**Hand-over after the visit to a chain of home-fitness shops**

Their customers train alone in garages and spare rooms and have space for one machine. They want a multifunction Smith machine: a guided barbell, a power rack for a free barbell, and a cable pulley station on each side. Pull-ups, dips, sit-ups with the feet held, and rows with one end of a free barbell held near the floor belong to it too.

- **Volume and price:** 1,500 a year; at most 450 euros ex works.
- **Room:** 2200 mm wide, 1700 mm deep, ceiling at 2500 mm. At most 180 kg without the customer's own weights, as it is carried in by hand.
- **Loads:** one user of 120 kg; either barbell up to 120 kg. Whatever bears the user must take 2.5 times his weight once without breaking. EN ISO 20957, home class.
- **Guided bar:** at least 1200 mm of travel, locked by the lifter without letting go, in steps of 125 mm or less.
- **Failed lifts:** a lone lifter must be able to drop either barbell safely. For the guided bar, catches from a bar height of 550 mm upward, in the same steps.
- **Cables:** at least 300 N and 1800 mm of pull at each handle. Outlet height adjustable from 400 to 1700 mm, in steps of 100 mm or less.
- **Must fit:** weight plates of 25 and 50 mm bore, up to 450 mm across, which most customers own; free barbells with 1310 mm between the sleeves; a bench and shoulders, so 1000 mm clear between the front posts; 10 mm floor anchors.
- **Surroundings:** dry but unheated rooms, sweat, an hour a day.

**Maker:** a metal fabricator with cutting, punching, forming, machining, welding and coating in house, and regular suppliers of castings, forgings, mouldings, plating, springs, textiles, ropes, bearings and fasteners.

**Design reasoning**

## Loads, with some margin

I design for 135 kg where the brief says 120: 1325 N for the user and for either barbell, so 662 N a hand or a side. Each cable station moves 70 kg of plates, 690 N.

## Three machines in one footprint

| Question | Chosen | Rejected, and why |
| --- | --- | --- |
| Cable resistance | The customer's own plates | Built-in stacks: with the ratio below, 300 N at the handle needs 61 kg a side. Two stacks leave 58 kg of the 180 for the whole machine |
| Handle to weight travel | 2 to 1 | 1 to 1: the resting carriage's top is at 586 mm; 1800 mm more is 2386, and the top beam's underside is at 2010 |
| Place of the weights | On the posts that hold the guided bar | Outside the bar's ends: 1980 + 2 × 390 = 2760 mm wide. On posts of their own: about 8 kg a post, so some 179 kg in all, and two more weldments to pay for |
| Bar guidance | Nylon wheels on round rods | Plain bushes: pushed 470 mm off centre, with friction 0.2 and guides 210 mm apart, they eat 2 × 0.2 × 470 / 210 = 90% of the push. Linear ball bushes run well, but cost decides against them |

The posts stand at 1170 mm centres. That leaves 1120 mm clear inside, and the J-hooks' outer edges, 1230 mm apart, pass between a free barbell's sleeves with 40 mm a side.

## A bar that locks with a roll of the wrists

Two 8 mm hooks are welded to a tube that turns on the bar's 25 mm shaft. They hang in slots in the posts, 110 mm apart. The lifter raises the bar about 20 mm and rolls the tube 25 degrees, and both hooks swing out together.

The bar hangs 83 mm in front of the hook's seat and 96 mm below it, so it pushes each guide rod toward its post with 662 × 83 / 96 = 570 N. Alone, a 25 mm rod of 1885 mm would bow about 20 mm at mid-height. A heel on the hook, 7 mm off the post and 51 mm below the seat, stops this at 7 × 96 / 51 = 13 mm.

With the bar on the lifter's shoulders, the 32 × 3 tube sees at most 662 N × 593 mm / 1815 mm³ = 216 MPa. S235 would leave 8%, so it is S355.

The safety stops slide on the same rods and use the same hook shape. The carriage lands with a steel plate on 12 mm of rubber, and its wheels stay clear.

## One cable, with both ends on the outlet

From the handle the cable runs between two swivelling pulleys, over the top beam, round the weight carriage's pulley, down inside the slotted post and forward along the base. It ends on the same carriage that holds the swivel. Its two ends pull that carriage up and down alike, so the user slides it without moving the weights, and the locking pin takes only the handle's own pull and the carriage's weight. The pin springs into holes 75 mm apart.

The cable enters the swivel along its pivot axis, so swinging it does not change the cable's length.

The carriage's pulley sits only 20 mm in front of the plates' axis. The tilting moment on the liners is then 690 × 20 = 14 N·m.

## What the user hangs from

- **Pull-ups:** two arched tubes of 33.7 × 4. The worst case is 2.5 times 120 kg with both hands at the middle of one arch: 1471 N × 546 mm / 2487 mm³ = 323 MPa. S355. A 28 × 2 tube would reach 1471 × 346 / 992 = 513 MPa even with the hands 400 mm apart.
- **Dips:** a 25 × 2 tube with the hand 155 mm out: 662 × 155 / 770 = 133 MPa. S355.
- **Rack fittings:** 25 mm pegs in 26 mm holes, 50 mm apart. Each fitting goes in sideways and swings down, so that a plate hooks behind the post.

## Pieces, materials and processes

| Pieces | Material | Process, and what it asks |
| --- | --- | --- |
| Front posts, uprights, rails, beams | S235 tube, 2 mm wall, for the mass limit | Sawn, drilled; bent on a mandrel, with holes off the bends |
| Slotted posts | S355 tube, 50 × 50 × 3 | Slots milled inside the flat of the face |
| Saddles, brackets, gussets | S235 sheet, mostly 3 and 4 mm | Laser, press brake; inside radius one thickness |
| Post ears, pulley cheeks | S235, 4 and 3 mm | 18,000 of each a year pay for blanking dies |
| Hook tube, bar hooks | S355, chromed | Bush seats bored after welding |
| Guide rods, bar shaft | C45, hard chromed | Stock diameter, sawn |
| Wheels, liners; stop bushes | PA6; HDPE | Injection moulded; even walls and draft |
| Bumpers, pads | Rubber | Moulded; sunk screw heads |

Weldments are MIG welded in jigs and mostly powder coated; plastics go in afterwards. Bought: sixteen ball-bearing pulleys, made-up 5 mm cables, wheel bearings, flanged bushes, plate adapters, collars, tube plugs and fasteners.

## Building it up from the floor

1. Bolt the rear uprights to the base rails and join them with the lower crossmember.
2. Bolt on the slotted posts, with the weight carriages already on them.
3. Hang the hook tube in its slots. Stand up the guide rods with stops and carriages threaded on, then push the shaft through.
4. Add the front posts and top beams; clamp the rear joints with the upper crossmember; bolt in the pull-up frame.
5. Fit the swivels, route the cables, hang the attachments and anchor the feet.

## Against the brief

| Target | Verdict |
| --- | --- |
| 2200 × 1700, ceiling 2500 mm | Met: 1980 × 1463 × 2191 mm, counting the ankle strap on the floor in front, with 309 mm for the head above the pull-up frame |
| 180 kg | To be weighed: about 163 kg by estimate, which the specification shows; the changes still open may add 17 kg at most. My own budget of 139.5 kg is missed |
| Barbells of 120 kg | To be tested; hook tube 216 MPa at 135 kg |
| 2.5 times the user | To be tested. At 120 kg the dip tubes reach 296 MPa, and one arch with both hands at its middle 323, against a yield of 355: narrow |
| EN ISO 20957 | To be tested |
| Bar travel 1200 mm, steps of 125 | Met: 1381 mm; locks every 110 mm from 518 to 1728 |
| Catches from 550 mm, same steps | Met: they catch at 492, 602 and on in steps of 110. The resting weight carriage would cover the slot for 602, so a notch runs through its lower liner and up its sleeve to 423 + 132 = 555 mm, past the slot's top at 553. The weakened sleeve is to be tested |
| Dropping a barbell | Guided: missed, as the stops are sized only for a bar at rest. If their 12 mm of rubber alone gave way, a fall of one 110 mm step would already press with 1177 × 122 / 12 = 12 kN on average, against 1325 N. Buffers, hooks and slots must be made for a fall from the top of a lift. Free: missed, as the safety arms are sized for a bar set down on them. Arms, pegs and front posts must be sized for 120 kg dropped from the top of a lift, and drop-tested; this adds mass |
| 300 N at the handle | Met: 690 / 2 = 345 N |
| 1800 mm of pull | Met only with the bar racked at 1398 mm or higher and the stops in either of the two lowest slots: 1815 mm, and 2000 from 1508 up, if no plates on the bar are in the way. Otherwise missed. Is racking the bar first acceptable to your customers? |
| Outlet 400 to 1700 mm, steps of 100 | Met: about 325 to 1900 mm, in steps of 75, once attachments in its way are off the post |
| Plates of 25 and 50 mm bore, up to 450 mm | Bores met at ten places; for 25 mm the sleeves and adapters come off. 450 mm plates missed: they fit only within the limits below |
| Free barbell, 1000 mm clear | Met: 40 mm a side; 1120 mm between the posts. Missed at the height of the cable outlets, whose grips leave 869 mm and hang 80 mm below the pins. For work with a bench or a bar, the manual has both outlets locked in their top holes: there the grips end 1830 − 80 = 1750 mm up, above the shoulders |
| 10 mm anchors | Met: four slots of 12 × 20 |
| Sit-ups, rows | Both drawn: leg rollers 432 mm up on the right safety arm, and a pivoting socket for a barbell's end, 140 mm up on the right front post. Their strength is to be tested |
| Sweat, unheated rooms, an hour a day | Not shown: paint, chrome and zinc need a corrosion test; wheels, liners and cables an endurance test, also in the cold |
| 450 euros | Not costed: parts, labour and tooling have to be priced before release. Customers' plates, shared posts, moulded wheels and stock tube serve it |

The shared post is the trade-off behind the notched sleeve and the shortened pull. It also puts the weight pegs 260 mm behind the bar. A 450 mm plate on a peg passes the flange of the empty bar's sleeve by 260 − 225 − 31 = 4 mm, less what the guide rods bow under the bar's own weight, which is to be tested. With 450 mm plates on both they collide, and a falling bar could land on plates left on the pegs. Its sleeves must start outside these, at least 585 + 195 − 655 = 125 mm farther out; their length has to be worked out with room to slide plates on within 2200 mm, and the shaft's longer overhang drop-tested. On the inner pegs, 450 mm plates come within 260 − 225 − 16 = 19 mm of the hook tube, too little for a hand at a wide grip, so these pegs must be moved. A 25 mm bar kept in the holder on the right rear upright stands 182 mm behind the pegs' axis, so the outer peg there then takes plates of 364 mm at most. The curl bar, hung with its bends outward, limits the upper left storage peg to plates of 432 mm; turned round in its cradle, it clears 450 mm ones.

The model below doesn't yet have the bar's sleeves farther out, the inner weight pegs clear of the hands, or the safety stops, slotted posts, safety arms, pegs and front posts sized for a drop. These and the cable pull must be settled before we release it.

design.py (build123d, millimetres) builds the pieces and their assembly, and ends with product, the parts list, where each made piece names the folder of its shop programs. Its other words: bodies: what moves as one, the first standing still; joins: how the copies of a body hold; joints: a tree, each at 0 in the pose drawn; stops: copies that meet at the end of a range; couples: gears, screws, belts and cables; springs: their two ends; cables: drawn only; order: each copy with the way it comes from, and how far; show: about six seconds of the product at work; beside: lies by the product; carries: the load of its use; yearly: how many are made in a year; spec: the ratings, loads, sizes and flows of such a product. Part 1 of 3:

FILE: design.py
"""Smith machine with rack and two plate-loaded cable stations."""
from collections import defaultdict
from math import acos, atan2, cos, dist, radians, sin, sqrt, tan

from build123d import *


def box(w, h, wall):
    return {"type": "box", "w": w, "h": h, "wall": wall, "r": 2 * wall}


def pipe(d, wall):
    return {"type": "tube", "d": d, "wall": wall}


def rod(d):
    return {"type": "round", "d": d}


USER_LOAD, BAR_LOAD, CABLE_LOAD = 1325, 1325, 690  # newtons

# ---- Stock. Wall and plate thicknesses
POST, WIDE, WALL = 50, 70, 2
HALF = POST / 2
THIN, PLATE, THICK = 3, 4, 8
BAR = 25  # bars, pegs and rods; takes weight plates of 25 mm bore
OLYMPIC, OLYMPIC_CHAMFER = 50, 4  # sleeves; takes weight plates of 50 mm bore
POST_TUBE, FRAME_TUBE, RAIL_TUBE = box(POST, POST, WALL), box(WIDE, POST, WALL), box(POST, WIDE, WALL)
HEAVY_TUBE = box(POST, POST, THIN)  # bears the hooks on its slots, and the weight pegs on its sides
BAR_TUBE, CABLE_BAR_TUBE, BAR_ROD = pipe(BAR, WALL), pipe(BAR, 2.5), rod(BAR)
FIT, WELD_FIT = 1, 0.35  # room where a fork goes over a coated tube, and where a tube is pushed through a hole to be welded
BOLT_HOLE, WELD_HOLE, BAR_HOLE, PEG_HOLE, CABLE_HOLE = 11, BAR + WELD_FIT, 25.5, BAR + FIT, 20
SPACER_TUBE, HOOK_SPACER, CRUSH_HOLE = pipe(14, 1.5), pipe(16, 2.5), 14 + WELD_FIT
COUNTERSINK = 2.24  # head of an ISO 10642 screw, in diameters
PITCH = {6: 1, 8: 1.25, 10: 1.5, 12: 1.75, 16: 1.5}
WASHER = {8: (8.4, 16, 1.6), 10: (10.5, 20, 2), 12: (13, 24, 2.5)}  # ISO 7089: bore, outside, thickness
HEX = {8: (13, 5.3, 6.8), 10: (16, 6.4, 8.4), 12: (18, 7.5, 10.8)}  # across flats, head, nut
GRIP, DRAFT = 0.04, 0.6  # interference of pressed pieces; draft of mouldings
END_PLAY = 1  # along a pivot whose stack is sawn, bent and coated

# ---- Frame: y runs back from the front posts, z up from the floor
SIDE = 585
ROD_Y, BAR_Y, SLOTTED_Y, REAR_Y = 205, 255, 360, 710
BEAM_Z, BEAM_FRONT, BEAM_R, JOINT_Z = 2035, -32, 150, 1695
BEAM_UNDER, BEAM_TOP = BEAM_Z - HALF, BEAM_Z + HALF
RAIL_REAR, RAIL_BEND_Y, SPLAY, RAIL_R, RAIL_TOE = 835, -90, 35, 150, 240
FOOT_W, FOOT_TOE, ANCHOR_SLOT = 84, 45, (20, 12)
SADDLE_L, SADDLE_LEG, SADDLE_BOLT = 130, 45, 45
SADDLE_TOP = POST + PLATE
EAR_R, EAR_HOLE, EAR_GAP = 22, 32, POST + 0.6  # the ears spring shut on the coated post
EAR_X = (EAR_GAP + PLATE) / 2
JOINT_L, JOINT_BOLT, LIP = 160, 62, 16
LOWER_Z, LOWER_L, LOWER_BOLTS = 630, 130, [(x, z) for x in (-20, 20) for z in (-50, 50)]
CROSS_TUBE, CROSS_BOW = box(POST, 30, WALL), (578, 405, 45, 120)  # half span, half straight, angle, radius
CROSS_Y, CROSS_HOLES, CROSS_HOLE = REAR_Y + HALF + THIN, (-345, -140, 140, 345), 20
CRADLE_X, CRADLE_W, CRADLE_REACH, CRADLE_TIP, STORED_Y = 285, 56, 64, 22, 805
STORAGE_L, STORAGE_PEGS = 276, {355: 2, 955: 3}  # height: 25 mm collars that are kept behind its adapter
PEG_CORE, PEG_CORE_L = rod(BAR - 2 * WALL - WELD_FIT), 60  # fills a storage peg where it bears in the upright
FRONT_HOLES, SIDE_HOLES = range(305, 1806, 50), range(255, 1831, 75)  # pitch of the side holes
SLOTS, SLOT_L, SLOT_W = range(418, 1849, 110), 50, 24
ROD_L, ROD_THREAD = 1885, 26
ROD_FOOT = BEAM_TOP - WALL - ROD_L
SUPPORT, SUPPORT_FRONT = 45, 178
SUPPORT_Z = ROD_FOOT - WALL + SUPPORT / 2
ARCH_TUBE, ARCH_BOW = pipe(33.7, 4), (SIDE - WIDE / 2 - PLATE, 325, 35, 72)  # one arch bears the user alone
ARCH_Y, ARCH_GAP, ARCH_BOLT, ARCH_PLATE = 110, 170, 52, 216
STRAIGHT_GRIP_X, SLANTED_GRIP_X, GRIP_SLANT = 310, 167, 45
HOLDER_Z, HOLDER_L, HOLDER_BOLTS, HOLDER_BOLT_X = 165, 120, (-45, 45), 10
HOLDER_TUBE, HOLDER_X, HOLDER_SMALL_X, HOLDER_FOOT = pipe(60, 3), 208, 113, 75
SMALL_SOCKET, LARGE_SOCKET = pipe(32, WALL), pipe(57, WALL)  # take barbells of 25 to 25.4 and of 50 to 50.8 mm
FLOOR_INSET, DRAIN_HOLE = 3, 8  # a barbell's end bears on a disc that is welded into its socket

# ---- Guided barbell
BAR_L, BAR_Z = 1980, 1508
HOOK_TUBE, HOOK_DROP = pipe(32, 3), 120
HOOK_NOSE, HOOK_FLANK, HOOK_LEAD, HOOK_NECK, HEEL_GAP = 22, 6, 7, 15, 7  # hook outline
HOOK_REACH = SLOTTED_Y - HALF + HEAVY_TUBE["wall"] - BAR_Y
HOOK_SEAT = HOOK_DROP - (SLOT_L - SLOT_W) / 2 - sqrt(SLOT_W**2 - THICK**2) / 2
GRIP_RINGS, RING_R, RING_DEPTH = (80, 230, 470), 2, 0.3  # rings mark the grips; the lathe is too short to knurl this tube
CARRIAGE, CARRIAGE_L, ARM, ARM_FRONT = 40, 140, 30, -10
CARRIAGE_TUBE = box(CARRIAGE, CARRIAGE, WALL)
WHEEL_X, WHEEL_Z, WHEEL_D, WHEEL_L, WHEEL_GAP = 29, 105, 54, 52, 3
WHEEL_BEARING = (10, 26, 8)  # bearing 6000: bore, outside, width
WHEEL_FLOAT = 0.6  # the spacer alone sets the bearings apart: the nylon swells between them without loading the balls
STRIKER_W, STRIKER_Z = 48, WHEEL_Z + WHEEL_D / 2 + 2  # steel plate under the lower wheels
SOCKET_TUBE, SOCKET_L, SOCKET_SCREW, SET_SCREW_L = pipe(42, 8), 48, 39, 8
FLANGE_D, FLANGE_L, SLEEVE_X, BAR_COLLAR_X = 62, 12, 655, {-1: 905, 1: 858}
SLEEVE_SCREW_X, SLEEVE_SCREW_L, POCKET_D, POCKET_DEPTH = SLEEVE_X + FLANGE_L / 2, 16, 10, 3  # a sleeve's screw reaches into a pocket of the shaft
SLIDER, STOP_Z, STOP_FOOT, STOP_TOP, YOKE_H = 38, SLOTS[0] - HOOK_DROP, 240, 338, 40
STOP_W, STOP_DEEP, STOP_T, BUFFER_T, STOP_BUSH_L = 70, 72, 6, 12, 22
SLIDER_TUBE = box(SLIDER, SLIDER, WALL)

# ---- Cable stations
LARGE, SMALL, PULLEY_W, PULLEY_GAP, CABLE, GROOVE = 96, 75, 20, 22, 5, 5
CABLE_L = 7700  # from the middle of the ball to the hexagon of the stud
CHEEK_R, CHEEK_H, CHEEK_X = 52, 55, (PULLEY_GAP + THIN) / 2
TOP_PULLEYS_Y, BASE_PULLEY_Y = (-10, 456), 133
FOOT_PULLEY, BRACKET_PULLEY, WEIGHT_PULLEY = (315, 118), (402, 1858), (495, 566)
BRACKET_Z, BRACKET_H = 1926, 40
SLEEVE, LINER_LIP, LINER_L, LINER_PLAY, SLIDE_PLAY = 60, 3, 28, 0.8, 0.5  # length and play of the liners
BARB_D, BARB_H, BARB_Z, BARB_HOLE = 7, 0.7, 14, 8  # liners and stop bushes snap into cross holes
SLEEVE_TUBE = box(SLEEVE, SLEEVE, WALL)
WEIGHT_PEG_Y = BAR_Y + 260  # the barbell's 450 mm plates pass the adapters, and theirs pass the sleeve flanges
WEIGHT_Z, WEIGHT_L, WEIGHT_ARM_Z, WEIGHT_ARM_END = 503, 160, 450, WEIGHT_PEG_Y + 25
WEIGHT_PEG_L, PEG_RISE, FORK_PITCH = 195, 5, 20
NOTCH_W, NOTCH_L = 16, 132  # the resting carriage leaves the two lowest slots open to the safety stop's hook, and rises past it
WEIGHT_STROKE, TOP_STOP, TOP_STOP_SCREWS = 1000, (36, 50), (-12, 12)  # the carriage's own top stop, on the back of the post
TOP_STOP_Z = WEIGHT_Z + WEIGHT_L / 2 + LINER_LIP + WEIGHT_STROKE + TOP_STOP[1] / 2
BUMPER, BUMPER_H, BUMPER_Y, BUMPER_FLOOR = 38, 40, 485, 8  # gives 25 before its bolt is met
BUMPER_Z = WEIGHT_ARM_Z - HALF - BUMPER_H
ADAPTERS, ADAPTER_BORE, ADAPTER_LIP, ADAPTER_SCREW = {"Short adapter": 150, "Long adapter": 210}, 25.4, 10, 18
SMALL_COLLAR_PITCH = 5.5
OUTLET_Z, OUTLET_L, OUTLET_GRIP_Z = 1755, 174, 1820
SWIVEL_Y, SWIVEL_GAP, PIVOT_TUBE, SWIVEL_POSE = -53, 66, pipe(PULLEY_GAP, 4), {-1: 5, 1: 30}
UPPER_PULLEY, LOWER_PULLEY = (-43, 107), (-66, 12)  # from the middle of the swivel
ANCHOR_Y, ANCHOR_Z, BARREL_L, BARREL_EYE, BARREL_THREAD = 90, 1817, 75, 15, 35  # cable anchor
BOSS, BOSS_L, PIN_BODY, PIN_BODY_L = 24, 20, 19, 28
PIN_D, PIN_NOSE, PIN_TIP, PIN_STROKE, PIN_SPRING = 10, 28, 17, 10, (1, 9.4, 27)  # inside of the pin
BALL_D, EYE_R, SNAP_L, D_RING, STRAP_L, HANDLE_DROP = 36, 10, 52, 25, 185, 310

# ---- Attachments; heights within one count from its peg
J_HOOK_Z, DIP_Z, SAFETY_Z = {-1: 1255, 1: 1305}, 655, 455
REST_DROP, J_HOOK_L, SAFETY_L = 90, 125, 285
WRAP_T, WRAP_REACH, WRAP_DROP, RIVET_NUT = 6, 42, 105, (9, 14)  # wrap flange and rivet nut (body, length)
PEG_L, PEG_CHAMFER, BACK_PLATE, WRAP_H = 75, 3, (-140, 45), 60  # length of the peg
PAD_W, PAD_T, SHORT_PAD, LONG_PAD = 42, 6, 90, 270
SHORT_SCREWS, LONG_SCREWS = [(0, -25), (0, 25)], [(x, y) for x in (-11, 11) for y in (-115, 0, 115)]
SAFETY_HOLES = (132, 182, 232)
DIP_DROP, DIP_END, DIP_GRIPS, DIP_L = 85, 327, (218, 298), 195
RUBBER_GRIP, ROW_GRIP_L = pipe(30, 3), 150
ROLLER_D, ROLLER_L, ROLLER_X, ROLLER_POST, ROLLER_RISE, DISC_D = 96, 176, 33, 62, 32, 65
AXLE_Z, AXLE_D, AXLE_HEAD, AXLE_L, CROSS_L, CROSS_X = 140, BAR - 0.1, 38, 156, 82, 69.5
AXLE_PIN, RING_PIN_HOLE = HALF + CROSS_X + CROSS_L / 2 + 6.7, 6.5
PIVOT_SLEEVE, UPRIGHT_SLEEVE, FORK_GAP, FORK_REACH = pipe(38, WALL), pipe(BAR, 1.5), 62, 70
FORK_TAIL, FORK_HOLES = 17, [(0, -35), (25, -25)]  # from the pivot
CROSS_OFFSET = 26.5  # the upright sleeve lies 5 deep in a cope of the cross sleeve
LANDMINE_L, SMALL_LANDMINE_L, LANDMINE_POSE = 340, 160, (3, -5)
ROW_RING_L, ROW_REACH, ROW_SPREAD, ROW_AT, ANKLE_AT = 85, 260, 45, (250, 250), (47, -452)  # places on the floor
STORED_HALF, EYE_SLEEVE_L, PLUG_L, CURL = 586, 51.5, 20, (87, 100, 35, 50)  # half straight, slant, angle, radius
# Flanged bushes: bore, body, flange, length, lip
BUSHES = {"Large bush": (BAR + 0.8, 34, 38, 22, 3), "Fork bush": (12.2, 22, 25, 8, 2), "Swivel bush": (10.2, 14, 18, 12, 2),
          "Hook bush": (BAR + 0.2, 28, 35, 21, 1.5)}
STORED_END = STORED_HALF + PLATE + EYE_SLEEVE_L + 2 * BUSHES["Large bush"][4] + END_PLAY
PIVOT_BOLTS = [(10, 65), (10, 100), (12, 100)]  # ISO 4014: hooks and bushes turn on the plain shank

OUT, IN, BACK, FRONT, UP, DOWN = (Vector(v) for v in [(1, 0, 0), (-1, 0, 0), (0, 1, 0), (0, -1, 0), (0, 0, 1), (0, 0, -1)])


# ======== Features. A piece that serves on both sides is symmetric about its own plane x = 0.
def leaning(angle):
    """The direction that lies so many degrees from +z toward +y."""
    return Vector(0, sin(radians(angle)), cos(radians(angle)))


def section(stock):
    with BuildSketch() as s:
        if stock["type"] == "box":
            RectangleRounded(stock["w"], stock["h"], stock["r"])
            offset(amount=-stock["wall"], mode=Mode.SUBTRACT)
        elif stock["type"] == "hex":
            RegularPolygon(stock["af"] / 2, 6, major_radius=False)
        else:
            Circle(stock["d"] / 2)
            if "wall" in stock:
                Circle(stock["d"] / 2 - stock["wall"], mode=Mode.SUBTRACT)
    return s.sketch


def straight(stock, end, start=0):
    extrude(Pos(0, 0, start) * section(stock), end - start, dir=UP)


def path(route):
    """A centre line in the plane x = 0: start, heading, then lengths and bends (angle, radius)."""
    at, heading, moves = route
    with BuildLine(Plane.XY, mode=Mode.PRIVATE) as line:
        for move in moves:
            turn, radius = move if isinstance(move, tuple) else (0, 0)
            chord = 2 * radius * abs(sin(radians(turn / 2))) or move
            to = Vector(at) + leaning(heading + turn / 2) * chord
            TangentArc(at, to, tangent=leaning(heading)) if turn else Line(at, to)
            at, heading = to, heading + turn
    return line.wire()


def bent(stock, route):
    sweep(Plane(route[0], (1, 0, 0), leaning(route[1])) * section(stock), path(route))


def bow(stock, half_span, half_straight, angle, radius):
    """The route of a tube with both ends bent back and left long for their mitres, and how far it rises."""
    a = radians(angle)
    slant = (half_span - half_straight - radius * sin(a)) / cos(a)
    spare = stock.get("h", stock.get("d")) / 2 + 1
    moves = [slant + spare, (-angle, radius), 2 * half_straight, (-angle, radius), slant + spare]
    return (Vector(0, 0, -half_span) - leaning(angle) * spare, angle, moves), slant * sin(a) + radius * (1 - cos(a))


def outline(*corners):
    """A face drawn anticlockwise round corners (u, v, radius); a negative radius is hollow."""
    spans = []
    for (u0, v0, r0), (u1, v1, r1) in zip(corners, corners[1:] + corners[:1]):
        a = atan2(v1 - v0, u1 - u0) - acos((r0 - r1) / dist((u0, v0), (u1, v1)))
        normal = Vector(cos(a), sin(a))
        spans.append((Vector(u0, v0) + normal * r0, Vector(u1, v1) + normal * r1))
    with BuildSketch() as s:
        with BuildLine():
            for (a, b), (c, _) in zip(spans, spans[1:] + spans[:1]):
                Line(a, b)
                if (c - b).length > 1e-6:
                    TangentArc(b, c, tangent=b - a)
        make_face()
    return s.sketch


def plate(t, *corners, mode=Mode.ADD):
    """A flat plate about x = 0, its corners given as (y, z, radius)."""
    extrude(Plane.YZ * outline(*corners), t / 2, both=True, mode=mode)


def oblong(width, length, r):
    """The corners of a rectangle that are rounded to r."""
    y, z = width / 2 - r, length / 2 - r
    return (-y, -z, r), (y, -z, r), (y, z, r), (-y, z, r)


def channel(inside, leg, length, t):
    """A U with the inside of its web on z = 0 and its legs pointing up, bent at a radius of one thickness."""
    x = inside / 2
    u = outline((-x - t, leg, 0), (t - x, t, 2 * t), (x - t, t, 2 * t), (x + t, leg, 0), (x, leg, 0), (x - t, t, -t), (t - x, t, -t), (-x, leg, 0))
    extrude(Plane.XZ * u, length / 2, both=True)


def clevis(inside, hole, width, t):
    """A U whose legs end in a round about one bolt hole."""
    r = width / 2
    channel(inside, hole + r, width, t)
    plate(inside + 2 * t, (-r, -t, 0), (r, -t, 0), (0, hole, r), mode=Mode.INTERSECT)
    drill(BOLT_HOLE, OUT, [(0, 0, hole)])


def angle_plate(leg, flange, width, t):
    """An L whose inside corner is the x axis: the leg runs along -y and the flange along +z."""
    plate(width, (-leg, -t, 0), (-t, t, 2 * t), (t, flange, 0), (0, flange, 0), (-t, t, -t), (-leg, 0, 0))


def drill(d, along, points, depth=None):
    with Locations([Plane(p, z_dir=along) for p in points]):
        Hole(d / 2, depth)


def tapped(d, at, along, depth):
    """A blind thread, with its pilot hole three pitches deeper."""
    core, floor = (d - PITCH[d]) / 2, depth + 3 * PITCH[d]
    turned((0, 0), (d / 2, 0), (d / 2, depth), (core, depth), (core, floor), (0, floor + 0.6 * core), on=Plane(at, z_dir=along), mode=Mode.SUBTRACT)


def turned(*points, on=Plane.XY, mode=Mode.ADD):
    """A profile of points (radius, z) or corners (radius, z, fillet), revolved about z."""
    revolve(on.location * (Plane.XZ * outline(*[(*p, 0)[:3] for p in points])), Axis(on.origin, on.z_dir), mode=mode)


def barbs(face):
    """Two round catches on the faces y = +-face, each sloping away to nothing toward +z."""
    low, high, tip = BARB_Z - BARB_D / 2, BARB_Z + BARB_D / 2, face + BARB_H
    with BuildPart() as pair:
        plate(BARB_D, (face - 1, low, 0), (tip, low, 0), (tip, low + 2, 0), (face - 0.3, high, 0), (face - 1, high, 0))
        extrude(Plane.XZ * Pos(0, BARB_Z) * section(rod(BARB_D)), tip, both=True, mode=Mode.INTERSECT)
        mirror(about=Plane.XZ)
    return pair.part


def make_length(stock, length):
    """A plain sawn length; also a flat ring."""
    with BuildPart() as p:
        straight(stock, length)
    return p.part


def make_ring(outside, bore, t):
    return make_length(pipe(outside, (outside - bore) / 2), t)


def make_bent(stock, route):
    with BuildPart() as p:
        bent(stock, route)
    return p.part


# ======== Frame
RAIL_ROUTE = ((0, 0, 0), 0, [RAIL_REAR - RAIL_BEND_Y, (SPLAY, RAIL_R), RAIL_TOE])
BEAM_ROUTE = ((0, BEAM_FRONT, 0), 90, [REAR_Y - BEAM_R - BEAM_FRONT, (90, BEAM_R), BEAM_Z - BEAM_R - JOINT_Z])
CROSS_ROUTE, CROSS_RISE = bow(CROSS_TUBE, *CROSS_BOW)
ARCH_ROUTE, ARCH_RISE = bow(ARCH_TUBE, *ARCH_BOW)
KEEPER_ROD, KEEPER_X, KEEPER_R = rod(6), PULLEY_GAP / 2 + THIN + 3, 9
KEEPER_ROUTE = ((0, -KEEPER_X, 0), 0, [27, (90, KEEPER_R), 2 * (KEEPER_X - KEEPER_R), (90, KEEPER_R), 27])
HANGER_ROD, HANGER_ROUTE = rod(8), ((0, 0, 0), 0, [16, (90, 12), 18])
CROSS_FACE = CROSS_Y + CROSS_RISE - CROSS_TUBE["h"] / 2


def make_base_rail(side):
    """Left and right rail differ in the side on which both ends are mitred."""
    up = IN * side
    with BuildPart() as p:
        bent(RAIL_TUBE, RAIL_ROUTE)
        for end, heading in ((Vector(), DOWN), (path(RAIL_ROUTE) @ 1, leaning(SPLAY))):
            split(bisect_by=Plane(end - heading * HALF, z_dir=heading + up), keep=Keep.BOTTOM)
            split(bisect_by=Plane(end - heading * WALL, z_dir=heading), keep=Keep.BOTTOM)
        drill(BOLT_HOLE, BACK, [(0, 0, RAIL_REAR - y + d) for y in (SLOTTED_Y, REAR_Y) for d in (-SADDLE_BOLT, SADDLE_BOLT)])
    return p.part


def make_foot():
    """Closes the mitred end of a rail; its toe takes a floor anchor."""
    r, w = 2 * THIN, FOOT_W / 2
    start = r * tan(radians(45 / 2))
    with BuildPart() as p:
        toe = outline((-w, start, 0), (w, start, 0), (w - 25, FOOT_TOE - 25, 25), (25 - w, FOOT_TOE - 25, 25))
        extrude(toe, THIN, dir=UP)
        revolve(p.faces().sort_by(Axis.Y)[0], Axis((0, start, r), IN), 45)
        slope = Plane((0, 0, 0), IN, leaning(45))
        extrude(slope * outline((-w, start, 0), (w, start, 0), (WIDE / 2, POST * sqrt(2), 0), (-WIDE / 2, POST * sqrt(2), 0)), THIN, dir=slope.z_dir)
        with BuildSketch():
            with Locations((0, FOOT_TOE / 2 + 2)):
                SlotOverall(*ANCHOR_SLOT)
        extrude(amount=THIN, mode=Mode.SUBTRACT)
    return p.part


def make_post_ear():
    with BuildPart() as p:
        plate(PLATE, (-EAR_R, 0, 0), (EAR_R, 0, 0), (0, EAR_HOLE, EAR_R))
        drill(BOLT_HOLE, OUT, [(0, 0, EAR_HOLE)])
    return p.part


def make_pulley_cheek():
    with BuildPart() as p:
        plate(THIN, (-20, -CHEEK_H, 0), (20, -CHEEK_H, 0), (0, 0, CHEEK_R))
        drill(BOLT_HOLE, OUT, [(0, 0, 0)])
    return p.part


def make_foot_cheek():
    """Stands off the front of the slotted post."""
    back, r = SLOTTED_Y - HALF - FOOT_PULLEY[0], LARGE / 2 + 2
    with BuildPart() as p:
        plate(THIN, (back, -r, 0), (back, r, 0), (0, 0, r))
        drill(BOLT_HOLE, OUT, [(0, 0, 0)])
    return p.part


def make_saddle():
    with BuildPart() as p:
        channel(WIDE + FIT, SADDLE_LEG, SADDLE_L, PLATE)
        drill(BOLT_HOLE, OUT, [(0, y, HALF) for y in (-SADDLE_BOLT, SADDLE_BOLT)])
    return p.part

def make_rear_upright():
    with BuildPart() as p:
        straight(FRAME_TUBE, JOINT_Z, SADDLE_TOP)
        drill(CRUSH_HOLE, BACK, [(x, 0, LOWER_Z + z) for x, z in LOWER_BOLTS])
        holes = [(0, z) for z in (JOINT_Z - JOINT_BOLT, *STORAGE_PEGS)]
        holes += [(x, HOLDER_Z + z) for x in (-HOLDER_BOLT_X, HOLDER_BOLT_X) for z in HOLDER_BOLTS]
        drill(BOLT_HOLE, BACK, [(x, 0, z) for x, z in holes])
        drill(BAR_HOLE, BACK, [(0, HALF, z) for z in STORAGE_PEGS], HALF)
    return p.part


def make_spigot():
    with BuildPart() as p:
        channel(WIDE - 2 * (WALL + THIN) - FIT, 38, JOINT_L, THIN)
        drill(BOLT_HOLE, UP, [(0, y, 0) for y in (-JOINT_BOLT, JOINT_BOLT)])
    return p.part


def make_joint_plate():
    with BuildPart() as p:
        channel(WIDE + FIT, LIP, JOINT_L, THIN)
        drill(BOLT_HOLE, UP, [(0, y, 0) for y in (-JOINT_BOLT, JOINT_BOLT)])
        Box(BOLT_HOLE, BOLT_HOLE, 2 * THIN, mode=Mode.SUBTRACT)
    return p.part

def make_lower_plate():
    with BuildPart() as p:
        channel(WIDE + FIT, LIP, LOWER_L, THIN)
        drill(BOLT_HOLE, UP, [(x, y, 0) for x, y in LOWER_BOLTS])
    return p.part


def make_crossmember():
    with BuildPart() as p:
        bent(CROSS_TUBE, CROSS_ROUTE)
        split(bisect_by=Plane.ZX)
        drill(CROSS_HOLE, OUT, [(-HALF, CROSS_RISE, z) for z in CROSS_HOLES], HALF)
    return p.part


def make_cradle():
    """A fork with upturned tips, in which a cable bar hangs by its collar."""
    seat = CROSS_FACE - STORED_Y - CRADLE_REACH
    with BuildPart() as p:
        angle_plate(CRADLE_REACH, CRADLE_TIP, CRADLE_W, PLATE)
        extrude(outline((0, seat, PEG_HOLE / 2), (0, CRADLE_REACH, PEG_HOLE / 2)), CRADLE_TIP, both=True, mode=Mode.SUBTRACT)
    return p.part


def make_top_beam():
    with BuildPart() as p:
        bent(FRAME_TUBE, BEAM_ROUTE)
        drill(CRUSH_HOLE, OUT, [(0, ARCH_Y + d, 0) for d in (-ARCH_BOLT, ARCH_BOLT)])
        drill(BOLT_HOLE, BACK, [(0, REAR_Y, JOINT_Z + JOINT_BOLT - BEAM_Z)])
        drill(BOLT_HOLE, UP, [(0, ROD_Y, 0)])
        drill(BAR_HOLE, UP, [(0, ROD_Y, -HALF)], HALF)
        drill(CABLE_HOLE, UP, [(0, TOP_PULLEYS_Y[1] + LARGE / 2 - GROOVE + CABLE / 2, 0)])  # the cable leans back in it
    return p.part


def make_front_post():
    """Its own +y is the side that faces the user and takes the locking pin."""
    with BuildPart() as p:
        straight(POST_TUBE, BEAM_UNDER, POST)
        drill(PEG_HOLE, OUT, [(0, 0, z) for z in FRONT_HOLES])
        drill(BOLT_HOLE, BACK, [(0, HALF, z) for z in SIDE_HOLES], HALF / 2)
        drill(CRUSH_HOLE, BACK, [(0, 0, POST + EAR_HOLE), (0, 0, BEAM_UNDER - EAR_HOLE)])
        drill(BAR_HOLE, BACK, [(0, 0, AXLE_Z)])
    return p.part


POST_WINDOWS = {-1: (FOOT_PULLEY[1], LARGE + 8), 1: (BRACKET_PULLEY[1], SMALL + 10)}  # face: height and length of a pulley's window
WINDOW_R = 6


def make_slotted_post():
    with BuildPart() as p:
        straight(HEAVY_TUBE, BEAM_UNDER, SADDLE_TOP)
        with BuildSketch(Plane.XZ):
            with Locations([(0, z) for z in SLOTS]):
                SlotOverall(SLOT_L, SLOT_W, rotation=90)
        extrude(amount=HALF, mode=Mode.SUBTRACT)
        for face, (z, length) in POST_WINDOWS.items():
            with BuildSketch(Plane.XZ):
                with Locations((0, z)):
                    RectangleRounded(PULLEY_GAP, length, WINDOW_R)
            extrude(amount=-face * HALF, mode=Mode.SUBTRACT)
        drill(BOLT_HOLE, OUT, [(0, 0, BRACKET_Z)])
        drill(6, BACK, [(0, HALF, TOP_STOP_Z + z) for z in TOP_STOP_SCREWS], HALF)
        drill(CRUSH_HOLE, OUT, [(0, 0, BEAM_UNDER - EAR_HOLE)])
    return p.part


SUPPORT_TUBE, BUMPER_TUBE = box(SUPPORT, SUPPORT, WALL), box(BUMPER, BUMPER, WALL)
BUMPER_REACH = BUMPER_Y - SLOTTED_Y - HALF
BUMPER_TUBE_L = BUMPER_REACH + BUMPER / 2 + 5


def make_rod_support():
    with BuildPart() as p:
        straight(SUPPORT_TUBE, SLOTTED_Y - HALF, SUPPORT_FRONT)
        drill(BOLT_HOLE, BACK, [(0, 0, ROD_Y)])
        drill(BAR_HOLE, BACK, [(0, -SUPPORT / 2, ROD_Y)], SUPPORT / 2)
    return p.part


def make_bumper_support():
    with BuildPart() as p:
        straight(BUMPER_TUBE, BUMPER_TUBE_L)
        drill(9, BACK, [(0, 0, BUMPER_REACH)])
    return p.part


def make_gusset():
    with BuildPart() as p:
        plate(PLATE, (0, 0, 0), (0, -70, 0), (8, -70, 0), (80, -8, 0), (80, 0, 0))
    return p.part


def make_bumper():
    with BuildPart() as p:
        with BuildSketch():
            RectangleRounded(BUMPER, BUMPER, 4)
        extrude(amount=BUMPER_H, taper=2)
        drill(9, UP, [(0, 0, 0)])
        drill(22, UP, [(0, 0, BUMPER_H)], BUMPER_H - BUMPER_FLOOR)
    return p.part


def make_top_stop():
    with BuildPart() as p:
        with BuildSketch():
            RectangleRounded(*TOP_STOP, 2)
        extrude(amount=THICK)
        with Locations([(0, y, THICK) for y in TOP_STOP_SCREWS]):
            CounterSinkHole(3.3, COUNTERSINK * 6 / 2, counter_sink_angle=90)  # ISO 10642 M6
    return p.part


def make_bracket_clip():
    with BuildPart() as p:
        clevis(POST + FIT, HALF, BRACKET_H, THIN)
    return p.part


def make_bracket_cheek():
    front, top = SLOTTED_Y + HALF + THIN - BRACKET_PULLEY[0], BRACKET_Z + BRACKET_H / 2 - BRACKET_PULLEY[1]
    r = SMALL / 2 + 3
    with BuildPart() as p:
        plate(THIN, (front, top, 0), (front, -r, 0), (0, 0, r), (front + 10, top - 6, 6))
        drill(BOLT_HOLE, OUT, [(0, 0, 0)])
    return p.part


def make_arch():
    with BuildPart() as p:
        bent(ARCH_TUBE, ARCH_ROUTE)
        Box(POST, 4 * ARCH_RISE, 2 * ARCH_BOW[0], mode=Mode.INTERSECT)
    return p.part


def make_arch_plate():
    with BuildPart() as p:
        plate(PLATE, *oblong(ARCH_PLATE, POST, 5))
        drill(BOLT_HOLE, OUT, [(0, d, 0) for d in (-ARCH_BOLT, ARCH_BOLT)])
    return p.part


def make_pull_up_grip(slant):
    """Coped at both ends onto the arches."""
    half = ARCH_GAP / 2 / cos(radians(slant))
    with BuildPart() as p:
        straight(BAR_TUBE, half - 7, 7 - half)
        drill(ARCH_TUBE["d"], leaning(90 - slant), [(0, 0, -half), (0, 0, half)])
    return p.part


def make_peg_core():
    with BuildPart() as p:
        straight(PEG_CORE, PEG_CORE_L)
        tapped(10, (0, 0, 0), UP, ROD_THREAD)
    return p.part


def make_socket_floor(tube):
    return make_ring(tube["d"] - 2 * tube["wall"] - WELD_FIT, DRAIN_HOLE, THIN)


def make_holder_channel():
    with BuildPart() as p:
        channel(POST + FIT, POST, HOLDER_L, PLATE)
        drill(BOLT_HOLE, OUT, [(0, y, WIDE / 2 - HOLDER_BOLT_X) for y in HOLDER_BOLTS])
    return p.part


def make_holder_arm():
    with BuildPart() as p:
        straight(POST_TUBE, HOLDER_X - 18, WIDE / 2 + PLATE)
        drill(HOLDER_TUBE["d"], BACK, [(0, 0, HOLDER_X)])
        drill(SMALL_SOCKET["d"] + WELD_FIT, BACK, [(0, 0, HOLDER_SMALL_X)])
    return p.part


# ======== Guided barbell and safety stops
ARM_TUBE = box(ARM, ARM, WALL)
BRACKET_GAP, ROD_CLEAR = WHEEL_L + 2 * WHEEL_GAP, BAR + 3
HOOK_TUBE_HALF = SIDE + CARRIAGE / 2 - SLIDE_PLAY - BUSHES["Hook bush"][4]
HOOK_BUSH_SEAT, HOOK_BUSH_DEPTH = BUSHES["Hook bush"][1], BUSHES["Hook bush"][3]
END_RING_HEAD = OLYMPIC_CHAMFER + 2
LOADING_TUBE, LOADING_L = pipe(OLYMPIC, WALL), BAR_L / 2 - SLEEVE_X - FLANGE_L - END_RING_HEAD
SLEEVE_BORE = OLYMPIC - 2 * WALL - WELD_FIT
WHEEL_SEAT, WHEEL_SEAT_DEPTH = WHEEL_BEARING[1] - 2 * GRIP, WHEEL_BEARING[2] + WHEEL_FLOAT / 2
HOOK_SPACER_L = (SLIDER - THICK - END_PLAY) / 2
STOP_TUBE_L = STOP_TOP - LINER_LIP - STOP_FOOT


def make_guide_rod():
    with BuildPart() as p:
        straight(BAR_ROD, ROD_L)
        tapped(10, (0, 0, 0), UP, ROD_THREAD)
        tapped(10, (0, 0, ROD_L), DOWN, ROD_THREAD)
    return p.part


def make_bar_shaft():
    with BuildPart() as p:
        straight(BAR_ROD, BAR_L / 2, -BAR_L / 2)
        drill(POCKET_D, BACK, [(0, BAR / 2, s * SLEEVE_SCREW_X) for s in (-1, 1)], POCKET_DEPTH)
    return p.part


def make_hook_tube():
    """It turns on the greased shaft in a bush at each end."""
    r = HOOK_BUSH_SEAT / 2
    with BuildPart() as p:
        straight(HOOK_TUBE, HOOK_TUBE_HALF, -HOOK_TUBE_HALF)
        with BuildSketch(Plane.XZ):
            with Locations([(HOOK_TUBE["d"] / 2 + RING_R - RING_DEPTH, s * z) for z in GRIP_RINGS for s in (-1, 1)]):
                Circle(RING_R)
        revolve(mode=Mode.SUBTRACT)
        for way in (UP, DOWN):
            turned((0, 0), (r, 0), (r, HOOK_BUSH_DEPTH), (0, HOOK_BUSH_DEPTH + 0.6 * r), on=Plane(way * HOOK_TUBE_HALF, z_dir=-way), mode=Mode.SUBTRACT)
    return p.part


def make_hook(hub, bore):
    """The seat lies on the slot's lower edge. The nose hangs behind the wall, and its 18 degree ramp draws a hook home that is set down short.
    The heel meets the post before the guide rod has bowed 13. A weight carriage that rises into the throat is hooked over like the wall:
    it lifts the hook to the top of its slot, and cannot open it."""
    heel, tip = HOOK_REACH - HEAVY_TUBE["wall"] - HEEL_GAP, 2.5
    with BuildPart() as p:
        plate(THICK, (0, 0, hub), (heel - 40, 45, 40), (heel + 2, HOOK_SEAT - 2, -2), (HOOK_REACH, HOOK_SEAT, 0), (HOOK_REACH, HOOK_SEAT - HOOK_FLANK, 0),
              (HOOK_REACH + HOOK_LEAD, HOOK_SEAT - HOOK_NOSE + tip, tip), (HOOK_REACH, HOOK_SEAT, HOOK_NECK), (heel, HOOK_SEAT + HOOK_NECK - 20, 20), (-2, 66, -38))
        drill(bore, OUT, [(0, 0, 0)])
    return p.part


def make_wheel_bracket(lower=False):
    """The legs of the lower one reach past the wheels to the striker plate."""
    web, y, r = CARRIAGE_L / 2 + PLATE, WHEEL_X + 20, 16
    axle, leg = WHEEL_Z - web, (STRIKER_Z if lower else WHEEL_Z + r) - web
    tongue = [(s * (STRIKER_W / 2 - PLATE), leg, 0) for s in (1, -1) if lower]
    with BuildPart() as p:
        channel(BRACKET_GAP, leg, 2 * y, PLATE)
        plate(2 * BRACKET_GAP, (-y, -PLATE, 0), (y, -PLATE, 0), (y - r, axle, r), *tongue, (r - y, axle, r), mode=Mode.INTERSECT)
        drill(BOLT_HOLE, OUT, [(0, y, axle) for y in (-WHEEL_X, WHEEL_X)])
        drill(ROD_CLEAR, UP, [(0, 0, 0)])
    return p.part


def make_rod_plate(width, t):
    """The carriage's steel striker plate, or the safety stop's rubber buffer on which it lands; the wheels stay clear."""
    with BuildPart() as p:
        plate(t, *oblong(width, STOP_DEEP, 5))
        drill(ROD_CLEAR, OUT, [(0, 0, 0)])
    return p.part


def make_guide_wheel(stock=0):
    """Waisted to the guide rod and cored from both ends. The bearing seats are moulded with stock and then bored."""
    r, end, groove = WHEEL_D / 2, WHEEL_L / 2, BAR / 2 + 0.2
    seat, floor = WHEEL_SEAT / 2, WHEEL_L / 2 - WHEEL_SEAT_DEPTH
    with BuildPart() as p:
        turned((seat - 1.2, 0), (r, 0), (r, end), (r - 3, end), (r - 3.2, 14.8), (19.5, 12.3), (16.3, 8.5), (seat + 2.2, 8.5),
               (seat + 2, end), (seat - stock, end), (seat - 1.5 * stock, floor), (seat - 1, floor))
        mirror(about=Plane.XY)
        Torus(WHEEL_X, groove, mode=Mode.SUBTRACT)
    return p.part


def make_carriage_arm():
    reach = BAR_Y - ROD_Y
    with BuildPart() as p:
        straight(ARM_TUBE, reach - 12, ARM_FRONT)
        drill(SOCKET_TUBE["d"], BACK, [(0, 0, reach)])
    return p.part


def make_carriage_gusset():
    with BuildPart() as p:
        plate(PLATE, (0, -35, 0), (ARM + 2, -ARM / 2 - 4, 0), (ARM + 2, ARM / 2 + 4, 0), (0, 35, 0))
    return p.part


def make_bar_socket():
    with BuildPart() as p:
        straight(SOCKET_TUBE, SOCKET_L)
        drill(8, BACK, [(0, SOCKET_TUBE["d"] / 2, SOCKET_SCREW)], BAR / 2)
    return p.part


def make_sleeve_flange():
    spigot, bore, r = SLEEVE_BORE / 2, BAR_HOLE / 2, FLANGE_D / 2
    with BuildPart() as p:
        turned((bore, 0), (r, 0), (r, FLANGE_L), (spigot, FLANGE_L), (spigot, FLANGE_L + THICK), (bore, FLANGE_L + THICK))
        drill(8, BACK, [(0, r, FLANGE_L / 2)], r - 5)
    return p.part


def make_sleeve_end_ring():
    spigot, bore, r = SLEEVE_BORE / 2, BAR_HOLE / 2, OLYMPIC / 2
    with BuildPart() as p:
        turned((bore, -END_RING_HEAD), (r - OLYMPIC_CHAMFER, -END_RING_HEAD), (r, OLYMPIC_CHAMFER - END_RING_HEAD), (r, 0), (spigot, 0), (spigot, THICK), (bore, THICK))
    return p.part


def make_stop_plate():
    """Welded round the top of the slider, flush with the lip of its upper bush."""
    with BuildPart() as p:
        plate(STOP_T, *oblong(STOP_W, STOP_DEEP, 5))
        plate(STOP_T, *oblong(SLIDER + WELD_FIT, SLIDER + WELD_FIT, SLIDER_TUBE["r"]), mode=Mode.SUBTRACT)
    return p.part


def make_stop_ear():
    """Half of the yoke that carries the hook; in one piece it is too deep for the brake"""
    hole, r = BAR_Y - ROD_Y + SLIDER / 2, YOKE_H / 2
    with BuildPart() as p:
        angle_plate(hole + r, SLIDER / 2, YOKE_H, THIN)
        extrude(outline((0, -hole, r), (r, THIN, 0), (-r, THIN, 0)), SLIDER, both=True, mode=Mode.INTERSECT)
        drill(BOLT_HOLE, UP, [(0, -hole, 0)])
    return p.part


def make_barbed_tube(stock, length):
    """Cross-drilled near both ends, for a liner or bush."""
    with BuildPart() as p:
        straight(stock, length)
        drill(BARB_HOLE, OUT, [(0, 0, z) for z in (BARB_Z, length - BARB_Z)])
    return p.part


def make_stop_bush():
    """A square plug that slides on the guide rod, cored at its corners."""
    inside, corner = SLIDER - 2 * WALL, 11.8
    with BuildPart() as p:
        with BuildSketch():
            RectangleRounded(SLIDER, SLIDER, 2 * WALL)
        extrude(amount=-LINER_LIP)
        with BuildSketch():
            RectangleRounded(inside, inside, 5)
        extrude(amount=STOP_BUSH_L, taper=DRAFT)
        add(barbs(inside / 2))
        with BuildSketch(Plane.XY.offset(STOP_BUSH_L)):
            Circle((BAR + LINER_PLAY) / 2)
        extrude(amount=-STOP_BUSH_L - LINER_LIP, taper=-DRAFT, mode=Mode.SUBTRACT)
        with BuildSketch(Plane.XY.offset(STOP_BUSH_L)):
            with GridLocations(2 * corner, 2 * corner, 2, 2):
                Circle(2.6)
        extrude(amount=-STOP_BUSH_L, taper=DRAFT, mode=Mode.SUBTRACT)
    return p.part


# ======== Cable stations
OUTLET_GRIP_ROUTE = ((0, 0, 0), 0, [58, (90, 50), 92])  # a plugged tube without a cover
BOSS_BAR, PIN_BAR = {"type": "hex", "af": BOSS}, {"type": "hex", "af": PIN_BODY}
PIN_END = SLEEVE / 2 + BOSS_L + PIN_BODY_L  # from the middle of the post
PIN_FLOOR = PIN_TIP + PIN_NOSE + PIN_SPRING[2]
PIN_STEM, PIN_THREAD, RELIEF_D = 6, 10, 13.8
WEIGHT_ARM_L = WEIGHT_ARM_END - SLOTTED_Y - SLEEVE / 2


def hook_notch(toward, draft=0):
    """The room for a hook in the wall of a sleeve or liner that lies that way."""
    r = NOTCH_W / 2
    mouth = r + (2 * NOTCH_L - r) * tan(radians(draft))
    with BuildPart() as p:
        extrude(Plane((0, 0, 0), UP, toward) * outline((-NOTCH_L, -mouth, 0), (NOTCH_L - r, 0, r), (-NOTCH_L, mouth, 0)), SLEEVE, dir=toward)
    return p.part


def make_weight_sleeve():
    with BuildPart() as p:
        add(make_barbed_tube(SLEEVE_TUBE, WEIGHT_L))
        add(hook_notch(FRONT), mode=Mode.SUBTRACT)
    return p.part


def make_liner(notched=True):
    """Snapped into the end of a sleeve; slides on the post, which keeps the barbs in their holes. The notch lies in a wall that bears no load."""
    outside, bore = SLEEVE - 2 * WALL, POST + LINER_PLAY
    with BuildPart() as p:
        with BuildSketch():
            RectangleRounded(SLEEVE, SLEEVE, 2 * WALL)
        extrude(amount=-LINER_LIP)
        with BuildSketch():
            RectangleRounded(outside, outside, 5)
        extrude(amount=LINER_L, taper=DRAFT)
        add(barbs(outside / 2))
        with BuildSketch(Plane.XY.offset(LINER_L)):
            RectangleRounded(bore, bore, 3)
        extrude(amount=-LINER_L - LINER_LIP, taper=-DRAFT, mode=Mode.SUBTRACT)
        if notched:
            add(hook_notch(IN, DRAFT), mode=Mode.SUBTRACT)
    return p.part

def make_outlet_sleeve():
    with BuildPart() as p:
        straight(SLEEVE_TUBE, OUTLET_L / 2, -OUTLET_L / 2)
        drill(BARB_HOLE, OUT, [(0, 0, s * (OUTLET_L / 2 - BARB_Z)) for s in (-1, 1)])
        drill(BOLT_HOLE, BACK, [(0, SLEEVE / 2, 0)], HALF)
    return p.part


def make_swivel_bracket():
    with BuildPart() as p:
        clevis(SWIVEL_GAP, -SWIVEL_Y - SLEEVE / 2 - PLATE, 30, PLATE)
    return p.part


def notch(radius):
    """The middle of a circle that lies in front between the two rounds of a swivel cheek."""
    upper, lower = Vector(0, *UPPER_PULLEY), Vector(0, *LOWER_PULLEY)
    return (upper + lower) / 2 + OUT.cross(upper - lower).normalized() * sqrt((CHEEK_R + radius) ** 2 - (upper - lower).length ** 2 / 4)


def make_swivel_cheek():
    tab, waist = SWIVEL_GAP / 2 - 6, notch(10.5)
    with BuildPart() as p:
        plate(THIN, (*UPPER_PULLEY, CHEEK_R), (waist.Y, waist.Z, -10), (*LOWER_PULLEY, CHEEK_R), (-22, -tab - 5, -5),
              (1, 3 - tab, 3), (1, tab - 3, 3), (-14, tab + 12, -12))
        drill(BOLT_HOLE, OUT, [(0, *UPPER_PULLEY), (0, *LOWER_PULLEY)])
    return p.part

def make_anchor_ear():
    reach, r = ANCHOR_Y - SLEEVE / 2, 18
    with BuildPart() as p:
        plate(THIN, (-reach, r, 0), (-reach, -r, 0), (0, 0, r))
        drill(BOLT_HOLE, OUT, [(0, 0, 0)])
    return p.part


def make_anchor_barrel():
    with BuildPart() as p:
        straight(rod(PULLEY_GAP), BARREL_EYE, BARREL_EYE - BARREL_L)
        drill(BOLT_HOLE, OUT, [(0, 0, 0)])
        tapped(10, (0, 0, BARREL_EYE - BARREL_L), UP, BARREL_THREAD)
    return p.part


def make_pin_boss():
    with BuildPart() as p:
        straight(BOSS_BAR, BOSS_L)
        drill(16, UP, [(0, 0, 0)])
    return p.part


def make_pin_body():
    """Screwed into the boss (M16 x 1.5); it guides the plunger and seats the spring. z counts from the middle of the post."""
    shoulder = PIN_END - PIN_BODY_L
    tip, relief = shoulder - BOSS_L + 1, shoulder - 3
    with BuildPart() as p:
        straight(PIN_BAR, PIN_END, shoulder)
        turned((0, tip), (7, tip), (8, tip + 1), (8, relief), (RELIEF_D / 2, relief), (RELIEF_D / 2, shoulder), (0, shoulder))
        drill(PIN_D + 0.2, UP, [(0, 0, 0)], PIN_FLOOR)
        drill(PIN_STEM + 0.2, UP, [(0, 0, PIN_END)])
    return p.part


def make_plunger():
    """Its second step meets the floor of the body when it is pulled right back; the knob screws on its end (M6)."""
    r, nose, stop, end = PIN_D / 2, PIN_TIP + PIN_NOSE, PIN_FLOOR - PIN_STROKE, PIN_END + PIN_THREAD
    with BuildPart() as p:
        turned((0, PIN_TIP), (r - 1, PIN_TIP), (r, PIN_TIP + 1), (r, nose), ((PIN_STEM + 1) / 2, nose), ((PIN_STEM + 1) / 2, stop), (PIN_STEM / 2, stop),
               (PIN_STEM / 2, end - 0.7), (PIN_STEM / 2 - 0.7, end), (0, end))
    return p.part


def make_weight_peg():
    """Mitred so that it rises away from the arm."""
    with BuildPart() as p:
        straight(BAR_TUBE, WEIGHT_PEG_L - HALF, -5)
        split(bisect_by=Plane((0, 0, 0), z_dir=leaning(-PEG_RISE)))
    return p.part


def make_fork_plate():
    """The row of holes takes up slack in the cable."""
    foot = WEIGHT_ARM_Z + HALF - WEIGHT_PULLEY[1]
    with BuildPart() as p:
        plate(THIN, (-HALF, foot, 0), (HALF, foot, 0), (0, FORK_PITCH, HALF))
        drill(BOLT_HOLE, OUT, [(0, 0, k * FORK_PITCH) for k in (-2, -1, 0, 1)])
    return p.part


# ======== Attachments
REST_FRONT = -HALF - THICK
WRAP_NOSE = 65
L_PIN_ROD, L_PIN_ROUTE, L_PIN_COVER = rod(10), ((0, 0, -50), 0, [95, (90, 15), 25]), pipe(14, 2.2)
ROW_ROUTE = ((0, 0, LARGE_SOCKET["d"] / 2 - 3), 0, [ROW_REACH - 50 - LARGE_SOCKET["d"] / 2 + 3, (90, 50), 180])
ROLLER_END = ROLLER_X + ROLLER_L


def curl_route():
    half, slant, a, r = CURL
    wave = [(a, r), slant, (-2 * a, r), slant, (a, r)]
    end = STORED_END - half - 4 * r * sin(radians(a)) - 2 * slant * cos(radians(a))
    return (0, 0, -STORED_END), 0, [end, *wave, 2 * half, *wave, end]


def make_peg():
    """One chamfer leads it into the post; the other takes the weld, which is ground flush with the plate."""
    with BuildPart() as p:
        straight(BAR_ROD, PEG_L)
        chamfer(p.edges().filter_by(GeomType.CIRCLE), PEG_CHAMFER)
    return p.part


def make_back_plate():
    (low, high), r = BACK_PLATE, 6
    with BuildPart() as p:
        plate(THICK, (r - HALF, low + r, r), (HALF - r, low + r, r), (HALF - r, high - r, r), (r - HALF, high - r, r))
        drill(WELD_HOLE, OUT, [(0, 0, 0)])
        drill(6, OUT, [(0, y, z) for y, z in SHORT_SCREWS])
    return p.part


def make_wrap_plate():
    """Lies along the inner side of the post, whose middle is y = 0."""
    back, r = HALF + FIT + 2 * WRAP_T, WRAP_H / 2
    with BuildPart() as p:
        plate(WRAP_T, (r - HALF - WRAP_NOSE, 0, r), (back, -r, 0), (back, r, 0))
    return p.part


def make_wrap_flange():
    """Hooks behind the post and holds 2900 N there. Welded on, since a safe bend would foul the post's corner"""
    r = WRAP_H / 2
    with BuildPart() as p:
        plate(WRAP_T, (0, -r, 0), (WRAP_REACH - 5, 5 - r, 5), (WRAP_REACH - 5, r - 5, 5), (0, r, 0))
    return p.part


def make_dip_wrap_plate():
    """Lies along the inner side of the post."""
    with BuildPart() as p:
        angle_plate(POST + FIT, WRAP_REACH, WRAP_H, PLATE)
    return p.part


def make_rest(length, screws, pin_holes=()):
    """The arm of a J-hook or of a safety arm, drilled for the rivet nuts of its pad."""
    with BuildPart() as p:
        straight(POST_TUBE, length)
        drill(RIVET_NUT[0], BACK, [(x, HALF, length / 2 + z) for x, z in screws], HALF / 2)
        if pin_holes:
            drill(BOLT_HOLE, OUT, [(0, 0, z) for z in pin_holes])
    return p.part


def make_end_stop():
    r = 30
    with BuildPart() as p:
        plate(PLATE, (5 - r, 3 - HALF, 3), (r - 5, 3 - HALF, 3), (0, HALF, r))
    return p.part


def make_pad(length, screws):
    with BuildPart() as p:
        with BuildSketch():
            RectangleRounded(PAD_W, length, 4)
        extrude(amount=PAD_T, taper=3)
        with Locations([(x, y, PAD_T) for x, y in screws]):
            CounterSinkHole(3.3, COUNTERSINK * 6 / 2 + 0.5, counter_sink_angle=90)  # ISO 10642 M6, sunk 0.5
    return p.part


def make_dip_plate():
    r, low = HALF + 1, -DIP_DROP - 35
    with BuildPart() as p:
        plate(THICK, (0, 0, r), (3 - r, low + 3, 3), (97, low + 20, 20))
        drill(WELD_HOLE, OUT, [(0, 0, 0)])
    return p.part


def make_dip_arm():
    with BuildPart() as p:
        straight(POST_TUBE, DIP_END, HALF + PLATE)
        drill(WELD_HOLE, BACK, [(0, 0, z) for z in DIP_GRIPS])
    return p.part


def make_roller_saddle():
    leg = HALF + PAD_T
    with BuildPart() as p:
        channel(POST + FIT, leg + 19, POST + 10, PLATE)
        drill(BOLT_HOLE, OUT, [(0, 0, leg)])
    return p.part


def make_roller_post():
    with BuildPart() as p:
        straight(POST_TUBE, ROLLER_POST)
        drill(WELD_HOLE, OUT, [(0, 0, ROLLER_RISE)])
    return p.part


def make_roller():
    bore, r = BAR / 2 - 0.2, ROLLER_D / 2
    with BuildPart() as p:
        turned((bore, 0), (r - 14, 14, 14), (r - 14, ROLLER_L - 14, 14), (bore, ROLLER_L))
    return p.part


def make_roller_disc():
    with BuildPart() as p:
        straight(rod(DISC_D), THICK)
        with Locations((0, 0, THICK)):
            CounterSinkHole(4.5, COUNTERSINK * 8 / 2, counter_sink_angle=90)  # ISO 10642 M8
    return p.part


ROLLER_PLUG, BAR_PLUG = (rod(BAR - 2 * tube["wall"] - WELD_FIT) for tube in (BAR_TUBE, CABLE_BAR_TUBE))


def make_threaded_plug(stock):
    with BuildPart() as p:
        straight(stock, PLUG_L)
        drill(8, UP, [(0, 0, 0)])
    return p.part


def make_axle():
    r = AXLE_D / 2
    with BuildPart() as p:
        turned((0, -PLATE), (AXLE_HEAD / 2, -PLATE), (AXLE_HEAD / 2, 0), (r, 0), (r, AXLE_L - 1), (r - 1, AXLE_L), (0, AXLE_L))
        drill(RING_PIN_HOLE, BACK, [(0, 0, AXLE_PIN)])
    return p.part


def make_cross_sleeve():
    with BuildPart() as p:
        straight(PIVOT_SLEEVE, CROSS_L)
        drill(UPRIGHT_SLEEVE["d"], OUT, [(0, -CROSS_OFFSET, CROSS_L / 2)])
    return p.part


def make_socket_cheek():
    """One leg of the socket's fork, about its pivot."""
    r, front = 3, -FORK_REACH - THICK
    x = WIDE / 2 - r
    with BuildPart() as p:
        plate(PLATE, (-x, front + r, r), (x, front + r, r), (x, FORK_TAIL - r, r), (-x, FORK_TAIL - r, r))
        drill(12.5, OUT, [(0, 0, 0)])
        drill(RING_PIN_HOLE, OUT, [(0, y, z) for y, z in FORK_HOLES])
    return p.part


def make_socket_web():
    with BuildPart() as p:
        plate(THICK, *oblong(WIDE - PLATE, FORK_GAP, 0))
    return p.part


def make_row_ring():
    with BuildPart() as p:
        straight(LARGE_SOCKET, ROW_RING_L / 2, -ROW_RING_L / 2)
        for a in (-ROW_SPREAD, ROW_SPREAD):
            way = BACK.rotate(Axis.Z, a)
            drill(WELD_HOLE, way, [way * LARGE_SOCKET["d"] / 2], BAR / 2)
    return p.part


def make_eye():
    r = PIVOT_SLEEVE["d"] / 2
    with BuildPart() as p:
        plate(PLATE, (8, 15, 0), (8, -15, 0), (45, 0, 18))
        drill(2 * r, OUT, [(0, 0, 0)])
        drill(20, OUT, [(0, 45, 0)])
    return p.part


# ======== Bought parts
def make_bolt(d, length):
    with BuildPart() as p:
        straight({"type": "hex", "af": HEX[d][0]}, HEX[d][1])
        straight(rod(d), 0, -length)
    return p.part


def make_lock_nut(d):
    flats, _, high = HEX[d]
    with BuildPart() as p:
        straight({"type": "hex", "af": flats}, high)
        straight(rod(flats - 1), high + 0.3 * d, high)
        drill(d, UP, [(0, 0, 0)])
    return p.part


def make_thin_nut():
    with BuildPart() as p:
        straight({"type": "hex", "af": HEX[10][0]}, 5)
        drill(10, UP, [(0, 0, 0)])
    return p.part


def make_washer(d):
    bore, outside, t = WASHER[d]
    return make_ring(outside, bore, t)


def make_socket_screw(d, length, *head):
    """head: the profile from the shank to the top of the head."""
    top = head[-1][1]
    with BuildPart() as p:
        turned((0, -length), (d / 2, -length), *head, (0, top))
        extrude(Pos(0, 0, top) * section({"type": "hex", "af": d / 2 + 1}), -0.4 * d, mode=Mode.SUBTRACT)
    return p.part


def make_countersunk_screw(d, length):
    return make_socket_screw(d, length, (d / 2, -0.62 * d), (COUNTERSINK * d / 2, 0))


def make_bush(bore, body, flange, length, lip):
    with BuildPart() as p:
        turned((bore / 2, -lip), (flange / 2, -lip), (flange / 2, 0), ((body + GRIP) / 2, 0), ((body + GRIP) / 2, length - lip), (bore / 2, length - lip))
    return p.part


def make_tube_plug(stock):
    """An end plug: its cap stands on z = 0 and its shank points to -z. The ribs that grip the tube are left out"""
    shank = {k: v - 2 * stock["wall"] + GRIP if k in "whd" else v for k, v in stock.items()} | {"r": stock["wall"] + 1}
    with BuildPart() as p:
        extrude(Face(section(stock).face().outer_wire()), THIN, dir=UP)
        straight(shank, 0, -10)
    return p.part


def make_pulley(d):
    r, w = d / 2, PULLEY_W / 2
    with BuildPart() as p:
        turned((7.55, 0), (r - GROOVE - CABLE / 2, 0), (r - GROOVE - 1.5, CABLE / 2), (r, 6), (r, w), (r - 10, w), (r - 12, 3), (17, 3), (16, w), (7.55, w))
        mirror(about=Plane.XY)
    return p.part
